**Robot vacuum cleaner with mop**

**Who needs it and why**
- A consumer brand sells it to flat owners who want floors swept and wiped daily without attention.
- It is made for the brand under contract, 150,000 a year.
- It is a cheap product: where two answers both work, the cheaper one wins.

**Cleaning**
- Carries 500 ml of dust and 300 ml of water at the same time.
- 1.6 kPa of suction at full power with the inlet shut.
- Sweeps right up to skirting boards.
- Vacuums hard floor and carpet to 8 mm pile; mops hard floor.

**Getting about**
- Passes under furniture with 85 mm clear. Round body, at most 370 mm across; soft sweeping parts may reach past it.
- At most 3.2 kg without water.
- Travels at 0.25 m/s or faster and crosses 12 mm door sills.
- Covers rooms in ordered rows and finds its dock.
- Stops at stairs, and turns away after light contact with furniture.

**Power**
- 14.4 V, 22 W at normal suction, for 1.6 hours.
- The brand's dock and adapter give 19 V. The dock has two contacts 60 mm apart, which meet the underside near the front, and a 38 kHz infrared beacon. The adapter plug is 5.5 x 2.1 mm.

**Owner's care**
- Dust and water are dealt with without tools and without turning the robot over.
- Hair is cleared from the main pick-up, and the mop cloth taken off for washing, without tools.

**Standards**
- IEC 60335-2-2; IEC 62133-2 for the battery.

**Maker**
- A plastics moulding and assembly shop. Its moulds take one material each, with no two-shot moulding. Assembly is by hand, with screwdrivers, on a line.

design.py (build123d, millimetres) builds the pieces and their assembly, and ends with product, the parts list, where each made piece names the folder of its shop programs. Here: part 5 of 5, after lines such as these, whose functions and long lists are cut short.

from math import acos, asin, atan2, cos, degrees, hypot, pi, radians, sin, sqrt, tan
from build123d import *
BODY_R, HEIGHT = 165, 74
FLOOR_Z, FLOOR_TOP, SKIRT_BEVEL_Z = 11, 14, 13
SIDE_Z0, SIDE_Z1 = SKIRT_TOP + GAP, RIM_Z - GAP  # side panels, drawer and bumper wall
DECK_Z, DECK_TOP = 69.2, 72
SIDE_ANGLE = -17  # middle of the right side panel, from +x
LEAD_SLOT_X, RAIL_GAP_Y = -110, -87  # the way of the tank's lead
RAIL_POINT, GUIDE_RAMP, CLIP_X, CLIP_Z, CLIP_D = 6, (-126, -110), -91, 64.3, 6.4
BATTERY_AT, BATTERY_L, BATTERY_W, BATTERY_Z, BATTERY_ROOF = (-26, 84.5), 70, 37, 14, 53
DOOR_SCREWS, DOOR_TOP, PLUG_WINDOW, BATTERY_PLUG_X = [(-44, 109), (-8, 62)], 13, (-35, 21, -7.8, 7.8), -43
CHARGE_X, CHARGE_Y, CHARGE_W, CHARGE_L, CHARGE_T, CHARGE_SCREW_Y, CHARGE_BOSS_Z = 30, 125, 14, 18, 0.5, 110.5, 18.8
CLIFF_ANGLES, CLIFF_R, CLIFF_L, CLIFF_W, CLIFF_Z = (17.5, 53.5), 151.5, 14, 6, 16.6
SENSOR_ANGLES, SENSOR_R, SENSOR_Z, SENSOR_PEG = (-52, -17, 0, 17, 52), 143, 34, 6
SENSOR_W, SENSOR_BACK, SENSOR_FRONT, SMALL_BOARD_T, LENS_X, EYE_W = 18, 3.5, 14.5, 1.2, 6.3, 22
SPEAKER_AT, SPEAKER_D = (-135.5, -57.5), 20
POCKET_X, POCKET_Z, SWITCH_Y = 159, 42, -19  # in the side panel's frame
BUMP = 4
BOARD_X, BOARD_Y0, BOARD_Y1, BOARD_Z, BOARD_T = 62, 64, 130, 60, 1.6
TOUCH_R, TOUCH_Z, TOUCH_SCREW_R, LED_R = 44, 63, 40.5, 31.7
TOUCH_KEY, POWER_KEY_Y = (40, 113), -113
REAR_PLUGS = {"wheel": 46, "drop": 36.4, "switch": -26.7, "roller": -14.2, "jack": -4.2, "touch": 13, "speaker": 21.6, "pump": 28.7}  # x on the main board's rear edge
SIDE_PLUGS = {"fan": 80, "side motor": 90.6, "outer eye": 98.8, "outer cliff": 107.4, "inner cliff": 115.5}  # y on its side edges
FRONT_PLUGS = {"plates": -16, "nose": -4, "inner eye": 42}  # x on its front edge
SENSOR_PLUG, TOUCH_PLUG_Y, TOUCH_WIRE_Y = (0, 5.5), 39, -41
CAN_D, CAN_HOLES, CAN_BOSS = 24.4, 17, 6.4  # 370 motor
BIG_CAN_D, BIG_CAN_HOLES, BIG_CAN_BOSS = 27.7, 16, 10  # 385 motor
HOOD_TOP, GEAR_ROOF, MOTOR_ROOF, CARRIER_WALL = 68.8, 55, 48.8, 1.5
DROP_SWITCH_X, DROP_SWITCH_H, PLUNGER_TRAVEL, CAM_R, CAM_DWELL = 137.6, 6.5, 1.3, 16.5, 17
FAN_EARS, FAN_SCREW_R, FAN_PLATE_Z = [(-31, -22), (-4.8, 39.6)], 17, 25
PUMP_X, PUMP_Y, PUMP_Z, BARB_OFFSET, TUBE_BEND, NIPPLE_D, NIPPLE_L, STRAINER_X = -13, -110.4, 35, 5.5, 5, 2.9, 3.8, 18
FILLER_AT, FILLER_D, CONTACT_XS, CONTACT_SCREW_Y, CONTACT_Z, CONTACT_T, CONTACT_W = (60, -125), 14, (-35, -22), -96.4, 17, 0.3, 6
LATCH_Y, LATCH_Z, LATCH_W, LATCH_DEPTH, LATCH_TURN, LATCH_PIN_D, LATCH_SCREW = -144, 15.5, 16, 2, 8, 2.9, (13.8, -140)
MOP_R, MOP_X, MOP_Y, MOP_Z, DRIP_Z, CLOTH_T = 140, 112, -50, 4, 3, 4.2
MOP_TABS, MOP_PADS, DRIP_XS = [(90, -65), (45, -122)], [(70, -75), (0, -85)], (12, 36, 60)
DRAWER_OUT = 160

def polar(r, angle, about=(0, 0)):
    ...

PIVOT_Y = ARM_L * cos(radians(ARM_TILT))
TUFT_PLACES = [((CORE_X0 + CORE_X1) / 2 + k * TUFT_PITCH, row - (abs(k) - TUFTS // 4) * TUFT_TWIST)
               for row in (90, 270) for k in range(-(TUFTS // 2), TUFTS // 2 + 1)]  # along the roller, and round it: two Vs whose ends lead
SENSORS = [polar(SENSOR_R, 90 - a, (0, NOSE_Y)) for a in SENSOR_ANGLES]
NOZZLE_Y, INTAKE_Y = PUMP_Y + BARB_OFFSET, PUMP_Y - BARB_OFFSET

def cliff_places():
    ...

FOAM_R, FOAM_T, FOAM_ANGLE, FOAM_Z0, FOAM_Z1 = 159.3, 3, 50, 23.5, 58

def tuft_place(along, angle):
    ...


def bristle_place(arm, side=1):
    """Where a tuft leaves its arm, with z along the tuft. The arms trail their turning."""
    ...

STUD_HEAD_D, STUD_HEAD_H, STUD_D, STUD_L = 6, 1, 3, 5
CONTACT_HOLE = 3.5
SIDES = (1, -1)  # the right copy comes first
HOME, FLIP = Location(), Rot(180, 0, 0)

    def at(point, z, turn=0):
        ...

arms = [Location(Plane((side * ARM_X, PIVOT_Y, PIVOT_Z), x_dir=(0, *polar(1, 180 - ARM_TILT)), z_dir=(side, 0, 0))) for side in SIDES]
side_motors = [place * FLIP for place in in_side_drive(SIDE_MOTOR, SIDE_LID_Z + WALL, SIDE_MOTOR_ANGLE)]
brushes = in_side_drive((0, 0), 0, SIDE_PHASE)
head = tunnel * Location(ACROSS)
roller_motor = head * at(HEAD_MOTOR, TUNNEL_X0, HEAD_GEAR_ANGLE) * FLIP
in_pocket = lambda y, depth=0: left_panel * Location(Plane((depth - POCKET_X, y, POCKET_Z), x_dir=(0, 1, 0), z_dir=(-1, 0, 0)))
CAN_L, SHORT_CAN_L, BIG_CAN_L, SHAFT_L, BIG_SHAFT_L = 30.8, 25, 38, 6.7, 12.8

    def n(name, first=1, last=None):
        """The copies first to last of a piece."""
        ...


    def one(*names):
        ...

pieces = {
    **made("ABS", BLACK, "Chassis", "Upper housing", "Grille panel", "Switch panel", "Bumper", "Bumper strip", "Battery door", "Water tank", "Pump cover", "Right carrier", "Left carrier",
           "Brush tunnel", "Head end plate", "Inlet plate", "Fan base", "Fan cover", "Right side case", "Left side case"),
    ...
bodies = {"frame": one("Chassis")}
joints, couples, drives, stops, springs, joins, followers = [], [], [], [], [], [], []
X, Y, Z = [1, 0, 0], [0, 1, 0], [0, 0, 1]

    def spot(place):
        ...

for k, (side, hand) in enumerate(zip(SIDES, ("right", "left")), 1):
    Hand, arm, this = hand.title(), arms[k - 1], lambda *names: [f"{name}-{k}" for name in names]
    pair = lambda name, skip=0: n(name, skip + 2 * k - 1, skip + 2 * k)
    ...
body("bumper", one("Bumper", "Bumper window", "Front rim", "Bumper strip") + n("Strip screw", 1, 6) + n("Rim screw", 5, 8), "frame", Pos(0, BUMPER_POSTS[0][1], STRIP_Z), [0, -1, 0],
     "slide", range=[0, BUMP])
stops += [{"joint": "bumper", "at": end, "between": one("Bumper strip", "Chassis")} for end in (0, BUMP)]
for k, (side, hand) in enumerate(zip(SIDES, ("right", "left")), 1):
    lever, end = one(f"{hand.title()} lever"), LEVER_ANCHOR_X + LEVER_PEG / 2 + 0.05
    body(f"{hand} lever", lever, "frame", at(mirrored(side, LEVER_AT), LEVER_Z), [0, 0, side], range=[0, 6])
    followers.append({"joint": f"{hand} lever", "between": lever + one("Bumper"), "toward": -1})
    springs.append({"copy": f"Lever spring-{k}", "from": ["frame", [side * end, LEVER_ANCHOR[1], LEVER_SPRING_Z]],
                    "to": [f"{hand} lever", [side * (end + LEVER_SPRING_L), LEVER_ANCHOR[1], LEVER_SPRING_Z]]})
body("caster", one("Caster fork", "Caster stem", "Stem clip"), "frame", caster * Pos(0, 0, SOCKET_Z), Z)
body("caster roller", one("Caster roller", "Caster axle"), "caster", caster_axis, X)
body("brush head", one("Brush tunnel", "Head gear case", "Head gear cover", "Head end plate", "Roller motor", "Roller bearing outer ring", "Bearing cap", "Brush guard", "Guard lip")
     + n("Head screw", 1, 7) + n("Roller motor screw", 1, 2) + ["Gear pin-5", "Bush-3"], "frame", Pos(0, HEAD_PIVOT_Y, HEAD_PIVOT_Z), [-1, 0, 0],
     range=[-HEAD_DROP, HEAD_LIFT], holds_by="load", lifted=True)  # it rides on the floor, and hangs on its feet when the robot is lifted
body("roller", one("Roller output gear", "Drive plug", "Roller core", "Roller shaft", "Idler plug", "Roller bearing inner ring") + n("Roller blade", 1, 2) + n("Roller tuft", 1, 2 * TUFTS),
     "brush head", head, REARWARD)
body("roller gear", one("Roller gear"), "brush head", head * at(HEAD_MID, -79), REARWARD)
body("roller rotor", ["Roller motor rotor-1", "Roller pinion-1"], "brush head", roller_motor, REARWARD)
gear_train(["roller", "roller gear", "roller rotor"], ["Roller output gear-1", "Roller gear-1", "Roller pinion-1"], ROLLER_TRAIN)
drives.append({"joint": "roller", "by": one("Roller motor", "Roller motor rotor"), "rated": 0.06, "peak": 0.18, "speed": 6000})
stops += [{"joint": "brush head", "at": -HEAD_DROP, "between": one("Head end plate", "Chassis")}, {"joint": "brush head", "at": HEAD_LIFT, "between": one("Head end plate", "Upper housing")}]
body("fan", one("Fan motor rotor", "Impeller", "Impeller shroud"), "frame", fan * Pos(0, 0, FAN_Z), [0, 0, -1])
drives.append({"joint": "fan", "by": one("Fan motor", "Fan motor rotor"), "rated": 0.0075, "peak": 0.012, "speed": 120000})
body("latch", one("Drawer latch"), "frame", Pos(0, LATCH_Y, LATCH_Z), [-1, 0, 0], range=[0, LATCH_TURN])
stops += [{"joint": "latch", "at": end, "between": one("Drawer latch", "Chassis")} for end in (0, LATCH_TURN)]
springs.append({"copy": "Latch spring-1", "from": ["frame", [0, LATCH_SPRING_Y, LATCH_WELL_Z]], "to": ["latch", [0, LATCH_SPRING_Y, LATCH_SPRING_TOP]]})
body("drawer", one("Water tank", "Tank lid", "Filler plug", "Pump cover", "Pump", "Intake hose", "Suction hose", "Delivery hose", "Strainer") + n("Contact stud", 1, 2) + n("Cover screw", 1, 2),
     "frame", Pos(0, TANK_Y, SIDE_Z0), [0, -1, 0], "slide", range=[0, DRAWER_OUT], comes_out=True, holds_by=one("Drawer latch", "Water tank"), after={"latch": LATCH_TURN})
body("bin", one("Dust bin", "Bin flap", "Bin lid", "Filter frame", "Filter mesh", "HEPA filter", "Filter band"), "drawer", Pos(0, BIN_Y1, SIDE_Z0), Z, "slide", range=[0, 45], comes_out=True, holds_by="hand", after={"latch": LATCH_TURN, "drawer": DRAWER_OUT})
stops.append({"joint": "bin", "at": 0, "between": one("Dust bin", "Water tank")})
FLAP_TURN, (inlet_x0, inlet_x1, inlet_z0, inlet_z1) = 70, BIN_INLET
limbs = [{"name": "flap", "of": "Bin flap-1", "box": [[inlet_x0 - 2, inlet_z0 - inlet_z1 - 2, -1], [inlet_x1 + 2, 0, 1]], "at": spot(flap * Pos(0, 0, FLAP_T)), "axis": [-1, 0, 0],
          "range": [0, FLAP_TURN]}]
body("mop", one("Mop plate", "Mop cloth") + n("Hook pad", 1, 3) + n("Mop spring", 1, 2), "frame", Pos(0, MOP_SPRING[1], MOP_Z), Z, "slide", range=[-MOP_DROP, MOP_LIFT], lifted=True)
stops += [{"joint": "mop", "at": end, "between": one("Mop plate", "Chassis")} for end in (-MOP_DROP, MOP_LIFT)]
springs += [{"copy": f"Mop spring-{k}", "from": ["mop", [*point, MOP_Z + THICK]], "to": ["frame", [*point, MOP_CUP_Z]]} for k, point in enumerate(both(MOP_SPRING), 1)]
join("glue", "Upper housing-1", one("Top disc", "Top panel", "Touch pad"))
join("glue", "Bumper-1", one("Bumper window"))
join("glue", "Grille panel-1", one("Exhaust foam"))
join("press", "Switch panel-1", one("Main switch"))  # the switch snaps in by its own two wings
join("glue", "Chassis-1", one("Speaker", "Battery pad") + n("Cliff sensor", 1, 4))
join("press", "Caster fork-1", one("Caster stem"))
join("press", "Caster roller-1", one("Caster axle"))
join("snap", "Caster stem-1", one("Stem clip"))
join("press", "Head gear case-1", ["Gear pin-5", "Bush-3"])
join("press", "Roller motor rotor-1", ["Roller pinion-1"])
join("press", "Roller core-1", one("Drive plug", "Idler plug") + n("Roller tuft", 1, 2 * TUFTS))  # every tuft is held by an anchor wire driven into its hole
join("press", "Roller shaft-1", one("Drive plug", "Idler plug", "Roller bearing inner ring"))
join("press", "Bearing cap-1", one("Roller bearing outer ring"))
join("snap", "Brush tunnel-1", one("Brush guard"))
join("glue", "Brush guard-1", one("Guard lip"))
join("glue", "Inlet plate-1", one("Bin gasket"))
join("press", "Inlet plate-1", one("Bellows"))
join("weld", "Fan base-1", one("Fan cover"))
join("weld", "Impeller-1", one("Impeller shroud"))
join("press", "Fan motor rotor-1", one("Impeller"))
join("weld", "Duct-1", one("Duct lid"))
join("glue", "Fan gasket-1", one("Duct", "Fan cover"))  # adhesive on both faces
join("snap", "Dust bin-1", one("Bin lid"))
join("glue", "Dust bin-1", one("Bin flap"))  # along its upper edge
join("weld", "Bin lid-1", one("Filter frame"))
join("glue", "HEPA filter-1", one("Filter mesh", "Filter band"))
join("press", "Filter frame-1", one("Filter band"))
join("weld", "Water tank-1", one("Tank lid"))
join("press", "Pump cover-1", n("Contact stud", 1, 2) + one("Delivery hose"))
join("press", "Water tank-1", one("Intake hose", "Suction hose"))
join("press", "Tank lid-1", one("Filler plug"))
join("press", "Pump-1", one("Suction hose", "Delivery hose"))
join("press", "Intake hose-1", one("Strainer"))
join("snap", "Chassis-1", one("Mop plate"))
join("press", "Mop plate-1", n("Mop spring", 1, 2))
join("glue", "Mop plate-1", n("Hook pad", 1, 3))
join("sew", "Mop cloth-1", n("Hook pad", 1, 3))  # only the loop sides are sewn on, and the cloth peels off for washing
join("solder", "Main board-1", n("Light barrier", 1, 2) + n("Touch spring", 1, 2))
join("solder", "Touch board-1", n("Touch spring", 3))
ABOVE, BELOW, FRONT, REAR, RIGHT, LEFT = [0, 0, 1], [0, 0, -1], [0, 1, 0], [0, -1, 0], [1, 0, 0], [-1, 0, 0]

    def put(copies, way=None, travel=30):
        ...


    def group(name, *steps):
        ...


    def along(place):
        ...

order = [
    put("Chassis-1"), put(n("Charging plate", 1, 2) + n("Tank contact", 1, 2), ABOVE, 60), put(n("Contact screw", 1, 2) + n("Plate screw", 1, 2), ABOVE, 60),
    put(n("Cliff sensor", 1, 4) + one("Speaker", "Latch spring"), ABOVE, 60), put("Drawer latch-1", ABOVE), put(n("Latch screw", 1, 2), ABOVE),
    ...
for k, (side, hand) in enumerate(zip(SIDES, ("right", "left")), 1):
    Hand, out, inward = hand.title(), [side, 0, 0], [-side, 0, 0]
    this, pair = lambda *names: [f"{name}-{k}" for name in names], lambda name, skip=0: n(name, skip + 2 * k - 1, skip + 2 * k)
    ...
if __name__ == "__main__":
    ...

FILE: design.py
    order += [
        put("Bumper strip-1", ABOVE, 70), put(n("Post screw", 1, 4), ABOVE, 60),
        group("impeller", put("Impeller-1"), put("Impeller shroud-1", ABOVE)),
        group("fan", put("Fan base-1"), put(one("Fan motor", "Fan motor rotor"), BELOW), put(n("Fan motor screw", 1, 3), BELOW), put("@impeller", ABOVE, 40), put("Fan cover-1", ABOVE)),
        put(n("Fan mount", 1, 2), ABOVE, 50), put("@fan", ABOVE, 60), put(n("Fan mount", 3, 4), ABOVE, 50), put(n("Fan screw", 1, 2), ABOVE, 50), put("Fan gasket-1", ABOVE),
        group("duct", put("Duct-1"), put("Duct lid-1", ABOVE)), put("@duct", ABOVE),
        put(n("Sensor board", 1, 5), ABOVE, 50), put(n("Sensor screw", 1, 5), ABOVE, 50), put(one("Right lever", "Left lever"), ABOVE), put(n("Lever spring", 1, 2), ABOVE),
        group("main board", put("Main board-1"), put(n("Light barrier", 1, 2), BELOW), put(n("Touch spring", 1, 2), ABOVE)), put("@main board", ABOVE), put(n("Board screw", 1, 4), ABOVE),
        group("grille", put("Grille panel-1"), put("Exhaust foam-1", [*polar(-1, SIDE_ANGLE), 0])), put("@grille", ABOVE, 60),
        group("switch panel", put("Switch panel-1"), put(one("Main switch", "Charging jack"), along(in_pocket(0))), put("Jack nut-1", along(in_pocket(0) * FLIP))), put("@switch panel", ABOVE, 60),
        group("touch board", put("Touch board-1"), put("Touch spring-3", ABOVE)),
        group("top", put("Upper housing-1"), put("Rear rim-1", ABOVE), put(n("Rim screw", 1, 4) + n("Tail rim screw", 1, 2), BELOW), put("Top disc-1", ABOVE), put("Top panel-1", ABOVE), put(one("Light ring", "Touch pad"), BELOW),
              put("Centre cap-1", BELOW), put("@touch board", BELOW), put(n("Board screw", 5, 7), BELOW)),
        put("@top", ABOVE), put(n("Housing screw", 1, 6), BELOW, 60),
        group("bumper", put("Bumper-1"), put("Bumper window-1", FRONT), put("Front rim-1", ABOVE), put(n("Rim screw", 5, 8), BELOW, 60)),
        put("@bumper", ABOVE, 60), put(n("Strip screw", 1, 6), BELOW),
        put("Battery pad-1", BELOW, 60), put("Battery-1", BELOW, 60), put("Battery door-1", BELOW), put(n("Sunk screw", 1, 2), BELOW),
        group("bearing cap", put("Bearing cap-1"), put(one("Roller bearing outer ring", "Roller bearing inner ring"), LEFT)),
        group("roller", put("Roller core-1"), *[put(n("Roller tuft", k), along(head * tuft_place(*place)), 15) for k, place in enumerate(TUFT_PLACES, 1)],
              put(n("Roller blade", 1, 2), RIGHT, 150), put("Drive plug-1", LEFT), put("Roller shaft-1", RIGHT, 150), put("Idler plug-1", RIGHT), put("@bearing cap", RIGHT)),
        {"put": ["@roller"], "path": [[5, 0, 0], [0, 0, -50]]},
        group("guard", put("Brush guard-1"), put("Guard lip-1", BELOW)), put("@guard", BELOW),
    ]
    for k, (side, hand) in enumerate(zip(SIDES, ("right", "left")), 1):
        tufts = [put(n("Side tuft", 3 * k - 2 + arm), along(brushes[k - 1] * bristle_place(arm, side)), 15) for arm in range(3)]
        order += [group(f"{hand} brush", put(one(f"{hand.title()} brush hub")), *tufts), put(f"@{hand} brush", BELOW), put(n("Brush screw", k), BELOW)]
    order += [
        group("intake", put("Intake hose-1"), put("Strainer-1", BELOW)),
        group("pump", put("Pump-1"), put(one("Suction hose", "Delivery hose"), RIGHT)),
        group("pump cover", put("Pump cover-1"), put(n("Contact stud", 1, 2), BELOW), put("@pump", ABOVE)),
        group("cassette", put("HEPA filter-1"), {"put": ["Filter band-1"], "in_place": "wound"}, put("Filter mesh-1", BELOW)),
        group("bin lid", put("Bin lid-1"), put("Filter frame-1", BELOW), put("@cassette", BELOW)),
        group("bin", put("Dust bin-1"), {"put": ["Bin flap-1"], "path": [[0, -10, 0], [0, 0, 45]]}, put("@bin lid", ABOVE)),
        group("drawer", put("Water tank-1"), put("@intake", ABOVE, 50), put("Tank lid-1", ABOVE), put("Filler plug-1", ABOVE), put("@pump cover", BELOW, 40), put(n("Cover screw", 1, 2), BELOW),
              put("@bin", ABOVE, 50)),
        put("@drawer", REAR, DRAWER_OUT),
        group("mop", put("Mop plate-1"), put(n("Hook pad", 1, 3), BELOW), put("Mop cloth-1", BELOW), put(n("Mop spring", 1, 2), ABOVE)), put("@mop", BELOW),
    ]

    # ---- Wiring
    def lead(d, colour, *corners, on="frame", rest="frame", bend=4):
        """A lead along straight runs, with its corners rounded to so many diameters. Its first point is fast to the body on."""
        points = [Vector(corner) for corner in corners]
        ways = [(b - a).normalized() for a, b in zip(points, points[1:])]
        through = [(points[0], ways[0])]
        for corner, before, after in zip(points[1:], ways, ways[1:]):
            half = radians(before.get_angle(after)) / 2
            reach, inset = bend * d * tan(half), bend * d * (1 / cos(half) - 1)
            middle = [(corner + (after - before).normalized() * inset, (before + after).normalized())] if half > 0.35 else []
            through += [(corner - before * reach, before), *middle, (corner + after * reach, after)]
        through.append((points[-1], ways[-1]))
        if on != rest:
            del through[1:3]  # the free span across the joint is a whole bend
        return {"d": d, "finish": f"{colour} plastic", "through": [[rest if k else on, [round(v, 2) for v in point], [round(v, 3) for v in way]] for k, (point, way) in enumerate(through)]}

    def wires(d, colours, *corners, **ends):
        """Single wires that run side by side."""
        colours, slant = colours.split(), Axis((0, 0, 0), (1, 1, 1))
        spread = Vector(1, -1, 0).normalized() * d / 2 / sin(pi / len(colours))
        shifts = [spread.rotate(slant, 360 * k / len(colours)) for k in range(len(colours))]
        return [lead(d, colour, *[Vector(corner) + shift for corner in corners], **ends) for colour, shift in zip(colours, shifts)]

    PLUG_Z, LANE_Z = BOARD_Z + BOARD_T + 2.2, 67
    POLES, CLIFF_WIRES, EYE_WIRES = ((1, "red"), (-1, "black")), "red orange black white", "red orange black white yellow"
    CLIP_PLACES = [(-0.9, -1.7), (0.9, -1.7), (-1.6, 0.2), (0.2, 0.2), (1.4, 0.2), (2.2, 0.6)]

    def rear_plug(x, y, z=PLUG_Z, depth=1):
        return (x, y, z), (x, BOARD_Y0 + depth, PLUG_Z)

    def side_plug(side, y, x):
        return (side * x, y, PLUG_Z), (side * (BOARD_X - 1), y, PLUG_Z)

    def front_plug(x, reach=11):
        return (x, BOARD_Y1 + reach, PLUG_Z), (x, BOARD_Y1 - 1, PLUG_Z)

    def to_tail(lane, x, depth=1):
        """Over the left bay wall, through the inlet plate's clip, and forward in a lane of its own to a plug on the main board's rear edge."""
        (dx, dz), y = CLIP_PLACES[lane], 59 - 1.2 * lane
        return (CLIP_X + dx, -28, CLIP_Z + dz), (CLIP_X + dx, 8, CLIP_Z + dz), (-100 + 1.4 * lane, 24, LANE_Z), (-100 + 1.4 * lane, y, LANE_Z), *rear_plug(x, y, LANE_Z, depth)

    def sensor_lead(number, height):
        plug = spot(at(SENSORS[number], SENSOR_Z + SMALL_BOARD_T + 2, -SENSOR_ANGLES[number]) * Pos(*SENSOR_PLUG))
        return plug, (*plug[:2], height)

    # Supply rails
    #   14.4 V, 3.3 A with every drive at its rating and 6.6 A with all at their limits: the battery's protection board, a 7 A time-lag fuse and the main switch, which cuts every drive;
    #     Micro-Fit 3.0 plugs (8.5 A) and 18 AWG wire
    #   19 V, 0.6 A: dock plates, or jack on a four-way GH plug, to a CN3704 charger (constant current, then 16.8 V, watching the pack's thermistor). It runs on the dock's supply and feeds the pack ahead of the main switch
    #   5 V, 3 A: step-down converter, for pump, amplifier and light ring
    #   3.3 V, 0.8 A: regulator, for controller, gyroscope, radio and sensors
    # Drives and sensors, each with a plug of its own. Plugs of one series and pin count have one pin-out, so a lead that fits a socket does no harm in it
    #   wheel motors: a DRV8870 bridge each, limited to 1 A; a six-core lead with the Hall encoder
    #   drop switches, which stop the wheels: a twin lead each, to a three-way SH plug
    #   roller motor: low-side MOSFET with a shunt, which the controller holds to 2 A; two wires to a 3 A plug
    #   side motors: a low-side MOSFET each with a shunt, by which the controller stops a jammed brush at 0.25 A; two wires each
    #   fan: its own driver, 1.5 A; a four-core lead with speed input and output
    #   pump: low-side MOSFET at 5 V, 0.2 A; two wires from a three-way GH plug, two spring contacts, and two wires on the pump cover
    #   cliff sensors: analogue inputs, read with the emitter on and off to take out daylight; a four-core lead each
    #   sensor boards: the same, and a 38 kHz receiver for the dock's beacon; a five-core lead each
    #   bumper: two light barriers, soldered to the main board
    #   keys and light ring: two springs on the main board; a six-core lead to the touch board, and a wire from there to the touch pad
    #   speaker: class D amplifier; two wires
    battery_y, pack_top, touch_x = BATTERY_AT[1], BATTERY_Z + BATTERY_W, REAR_PLUGS["touch"]
    switch = [spot(in_pocket(SWITCH_Y + pole * 3.5, 15) * Pos(0, -2.4)) for pole in SIDES]
    cables = [
        # the loops of these two let pack and top be lifted clear before they are unplugged
        *wires(1.6, "red black white", (-38, battery_y - 5.4, pack_top), (-38, battery_y - 5.4, BOARD_Z - 3), (-8, battery_y - 5.4, BOARD_Z - 3), (-8, battery_y + 5.4, BOARD_Z - 3),
               (-24, battery_y + 5.4, BOARD_Z - 3), (-34, battery_y, BOARD_Z - 3), (BATTERY_PLUG_X - 5, battery_y, BOARD_Z - 3), bend=3.2),
        *wires(0.7, "red black black white blue yellow", (touch_x, TOUCH_PLUG_Y, TOUCH_Z - 1.5), (touch_x, 46, TOUCH_Z - 1.5), (58, 46, 60.5), (58, 53, 60.5), (touch_x, 53, 60.5), *rear_plug(touch_x, 60)),
        *wires(1, "red black blue yellow", (59.5, 101.8, FAN_PLATE_Z - 0.5), (64.2, 123, FAN_PLATE_Z - 0.5), (64.2, 123, 44), (77, 103, 54), *side_plug(1, SIDE_PLUGS["fan"], 77)),
        lead(0.8, "white", (0, TOUCH_WIRE_Y, TOUCH_Z + SMALL_BOARD_T), (0, TOUCH_WIRE_Y, DECK_Z - 1), (0, POWER_KEY_Y + 4, DECK_Z - 0.7)),
        *wires(0.6, EYE_WIRES, *sensor_lead(2, 46), *front_plug(FRONT_PLUGS["nose"])),
        *wires(0.9, "red black", spot(in_pocket(0, 13)), spot(in_pocket(0, 19)), (-126, -46, 58), (-122, -46, LANE_Z - 2), (-102, -46, LANE_Z - 2), *to_tail(2, REAR_PLUGS["jack"])),
        *wires(0.6, "blue white", (SPEAKER_AT[0] + 8, SPEAKER_AT[1] + 3, FLOOR_TOP + 3), (SPEAKER_AT[0] + 10, SPEAKER_AT[1] + 8, LANE_Z - 2), *to_tail(3, REAR_PLUGS["speaker"])),
    ]
    for k, (pole, colour) in enumerate(POLES):
        terminal = spot(roller_motor * Pos(pole * (BIG_CAN_D / 2 - 3.2), 0, -BIG_CAN_L - 2.5))
        x, wire_y, slot_x, pump_x = REAR_PLUGS["roller"] + 1.25 * pole, RAIL_GAP_Y + pole, LEAD_SLOT_X + pole, min(CONTACT_XS[k], PUMP_X - 13.3)
        stud_z = SIDE_Z0 + STUD_HEAD_H + STUD_L - 1
        cables += [
            lead(1.2, colour, terminal, (x, *terminal[1:]), *rear_plug(x, 55, PLUG_Z - 1, 5), on="brush head"),
            lead(1.6, colour, switch[k], (*switch[k][:2], 56), (-122, -53 - 3 * k, LANE_Z - 2), *to_tail(k, REAR_PLUGS["switch"] - 1.5 * pole, 5), bend=3.2),
            lead(0.8, colour, (CONTACT_XS[k], CONTACT_SCREW_Y + CONTACT_HOLE, CONTACT_Z), (CONTACT_XS[k], wire_y, FLOOR_TOP + 1.5), (slot_x, wire_y, FLOOR_TOP + 1.5),
                 (slot_x, -39.2, FLOOR_TOP + 1.5), (slot_x, -39.2, LANE_Z - 3 - k), *to_tail(4 + k, REAR_PLUGS["pump"] - 1.25 * pole)),
            lead(0.8, colour, (CONTACT_XS[k], PUMP_Y + STUD_D / 2, stud_z), (pump_x, PUMP_Y + 7.2, stud_z), (pump_x, PUMP_Y + 7.2, PUMP_Z - 3), on="drawer", rest="drawer"),
            lead(1.2, colour, (pole * (CHARGE_X - 5.5), CHARGE_SCREW_Y + 3, CHARGE_BOSS_Z + CHARGE_T), (pole * (CHARGE_X - 5.5), CHARGE_SCREW_Y + 3, 44),
                 (FRONT_PLUGS["plates"] + 8 + pole, BOARD_Y1 + 8, 52), *front_plug(FRONT_PLUGS["plates"] + pole)),
        ]

    for k, (side, hand) in enumerate(zip(SIDES, ("right", "left"))):
        run = lambda *corners: [(side * x, y, z) for x, y, z in corners]
        cliff_z = CLIFF_Z + 8.5
        inner_cliff, outer_cliff = (Pos(0, 0, cliff_z) * cliff_places()[k + j] for j in (0, 2))
        cables += [
            *wires(0.8, "red black orange grey blue yellow", spot(arms[k] * Pos(11, 0, -CAN_L - 4.4)), *run((91, 28, 31), (91, 28, LANE_Z - 1.8), (88, 55, LANE_Z - 1.8)),
                   *rear_plug(side * REAR_PLUGS["wheel"], 55, LANE_Z - 1.8), on=f"{hand} arm"),
            *wires(0.8, "yellow black", *run((DROP_SWITCH_X, PIVOT_Y - 7.9, MOTOR_ROOF + 8.5), (135.2, 39, MOTOR_ROOF + 9), (135.2, 39, LANE_Z - 0.8), (115, 39, LANE_Z - 0.8), (90, 58, LANE_Z + 1)),
                   *rear_plug(side * REAR_PLUGS["drop"], 58, LANE_Z + 1)),
            *wires(0.6, CLIFF_WIRES, spot(inner_cliff * Pos(side * CLIFF_L / 2, 0)), *run((63, 134.5, cliff_z), (63, 134.5, 40), (82, 130, 46), (84, 117, 58)), *side_plug(side, SIDE_PLUGS["inner cliff"], 76)),
            *wires(0.6, EYE_WIRES, *sensor_lead(2 + side, 44), *run((53, 135, 44), (52, 134.3, 55)), *front_plug(side * FRONT_PLUGS["inner eye"], 6.5)),
            *wires(0.6, CLIFF_WIRES, spot(outer_cliff * Pos(-side * CLIFF_L / 2, 0)), *run((111, 100.4, cliff_z), (113, 100, 52), (105, 94, 62), (90, 107, PLUG_Z + 1.4)), *side_plug(side, SIDE_PLUGS["outer cliff"], 75)),
            *wires(0.6, EYE_WIRES, *sensor_lead(2 + 2 * side, 54), *run((104, 91, 62), (88, 99, PLUG_Z + 1.4)), *side_plug(side, SIDE_PLUGS["outer eye"], 75)),
        ]
        for pole, colour in POLES:
            terminal = spot(side_motors[k] * Pos(pole * (CAN_D / 2 - 3.2), 0, -SHORT_CAN_L - 2.5))
            cables.append(lead(0.8, colour, terminal, (side * 84, SIDE_PLUGS["side motor"] - 1.5 + pole, 57.5), *side_plug(side, SIDE_PLUGS["side motor"] + 0.6 * pole, 70)))

    flows = [
        {"of": "air", "bar": 0.016, "in": [0, 8, 30], "out": [0, -60, 34], "open": {"flap": FLAP_TURN}, "shut": {"flap": 0}, "bore": 8},  # brush chamber to bin
        {"of": "air", "bar": 0.016, "in": [30, -30, 53], "out": [*polar(FOAM_R - 3, SIDE_ANGLE), 40], "bore": 3},  # filter to grille
        {"of": "water", "bar": 0.1, "in": [0, NOZZLE_Y, PUMP_Z - TUBE_BEND - 1], "out": [DRIP_XS[0], NOZZLE_Y, MOP_Z + 1.5], "bore": 0.8},  # pump to cloth
    ]

    product = {
        "name": "Robot vacuum cleaner with mop",
        "yearly": 150000,
        "pieces": pieces, "bodies": bodies, "joins": joins, "joints": joints, "stops": stops, "couples": couples, "followers": followers, "springs": springs, "limbs": limbs, "drives": drives,
        # The bellows' sleeve is stretched over the spout before head and inlet plate go in together
        "bends": [one("Bellows", "Brush tunnel"), one("Ejector spring", "Dust bin")],
        # It steers, and turns on the spot, by the difference of its two wheels
        "rolls": {"along": Y, "wheels": [["right wheel", "Tyre-1"], ["left wheel", "Tyre-2"], ["caster roller", "Caster roller-1"]]},
        "cables": cables,
        "order": order,
        "show": [
            {"light": True, "move": {"fan": 1440, "flap": FLAP_TURN, "roller": 360, "right brush": 240, "left brush": -240}, "seconds": 1, "steady": True},
            {"move": {"roll": 400, "fan": 5040, "roller": 1440, "right brush": 960, "left brush": -960, "brush head": 4, "mop": 1}, "seconds": 2, "steady": True},
            {"move": {"bumper": BUMP, "fan": 5760, "roller": 1620, "right brush": 1080, "left brush": -1080}, "seconds": 0.4, "steady": True},
            {"move": {"roll": 0, "bumper": 0, "brush head": 0, "mop": 0, "caster": 180, "fan": 8640, "roller": 2520, "right brush": 1680, "left brush": -1680}, "seconds": 1.6, "steady": True},
            {"move": {"flap": 0, "latch": LATCH_TURN}, "seconds": 0.2},
            {"move": {"drawer": 120}, "seconds": 0.7},
            {"move": {"drawer": 0}, "seconds": 0.6},
            {"move": {"latch": 0}, "seconds": 0.1},
        ],
        "spec": {"size": [2 * BODY_R, None, HEIGHT], "grams": 2700, "volts": 14.4, "watts": 22, "run_hours": 1.6, "flows": flows},
    }
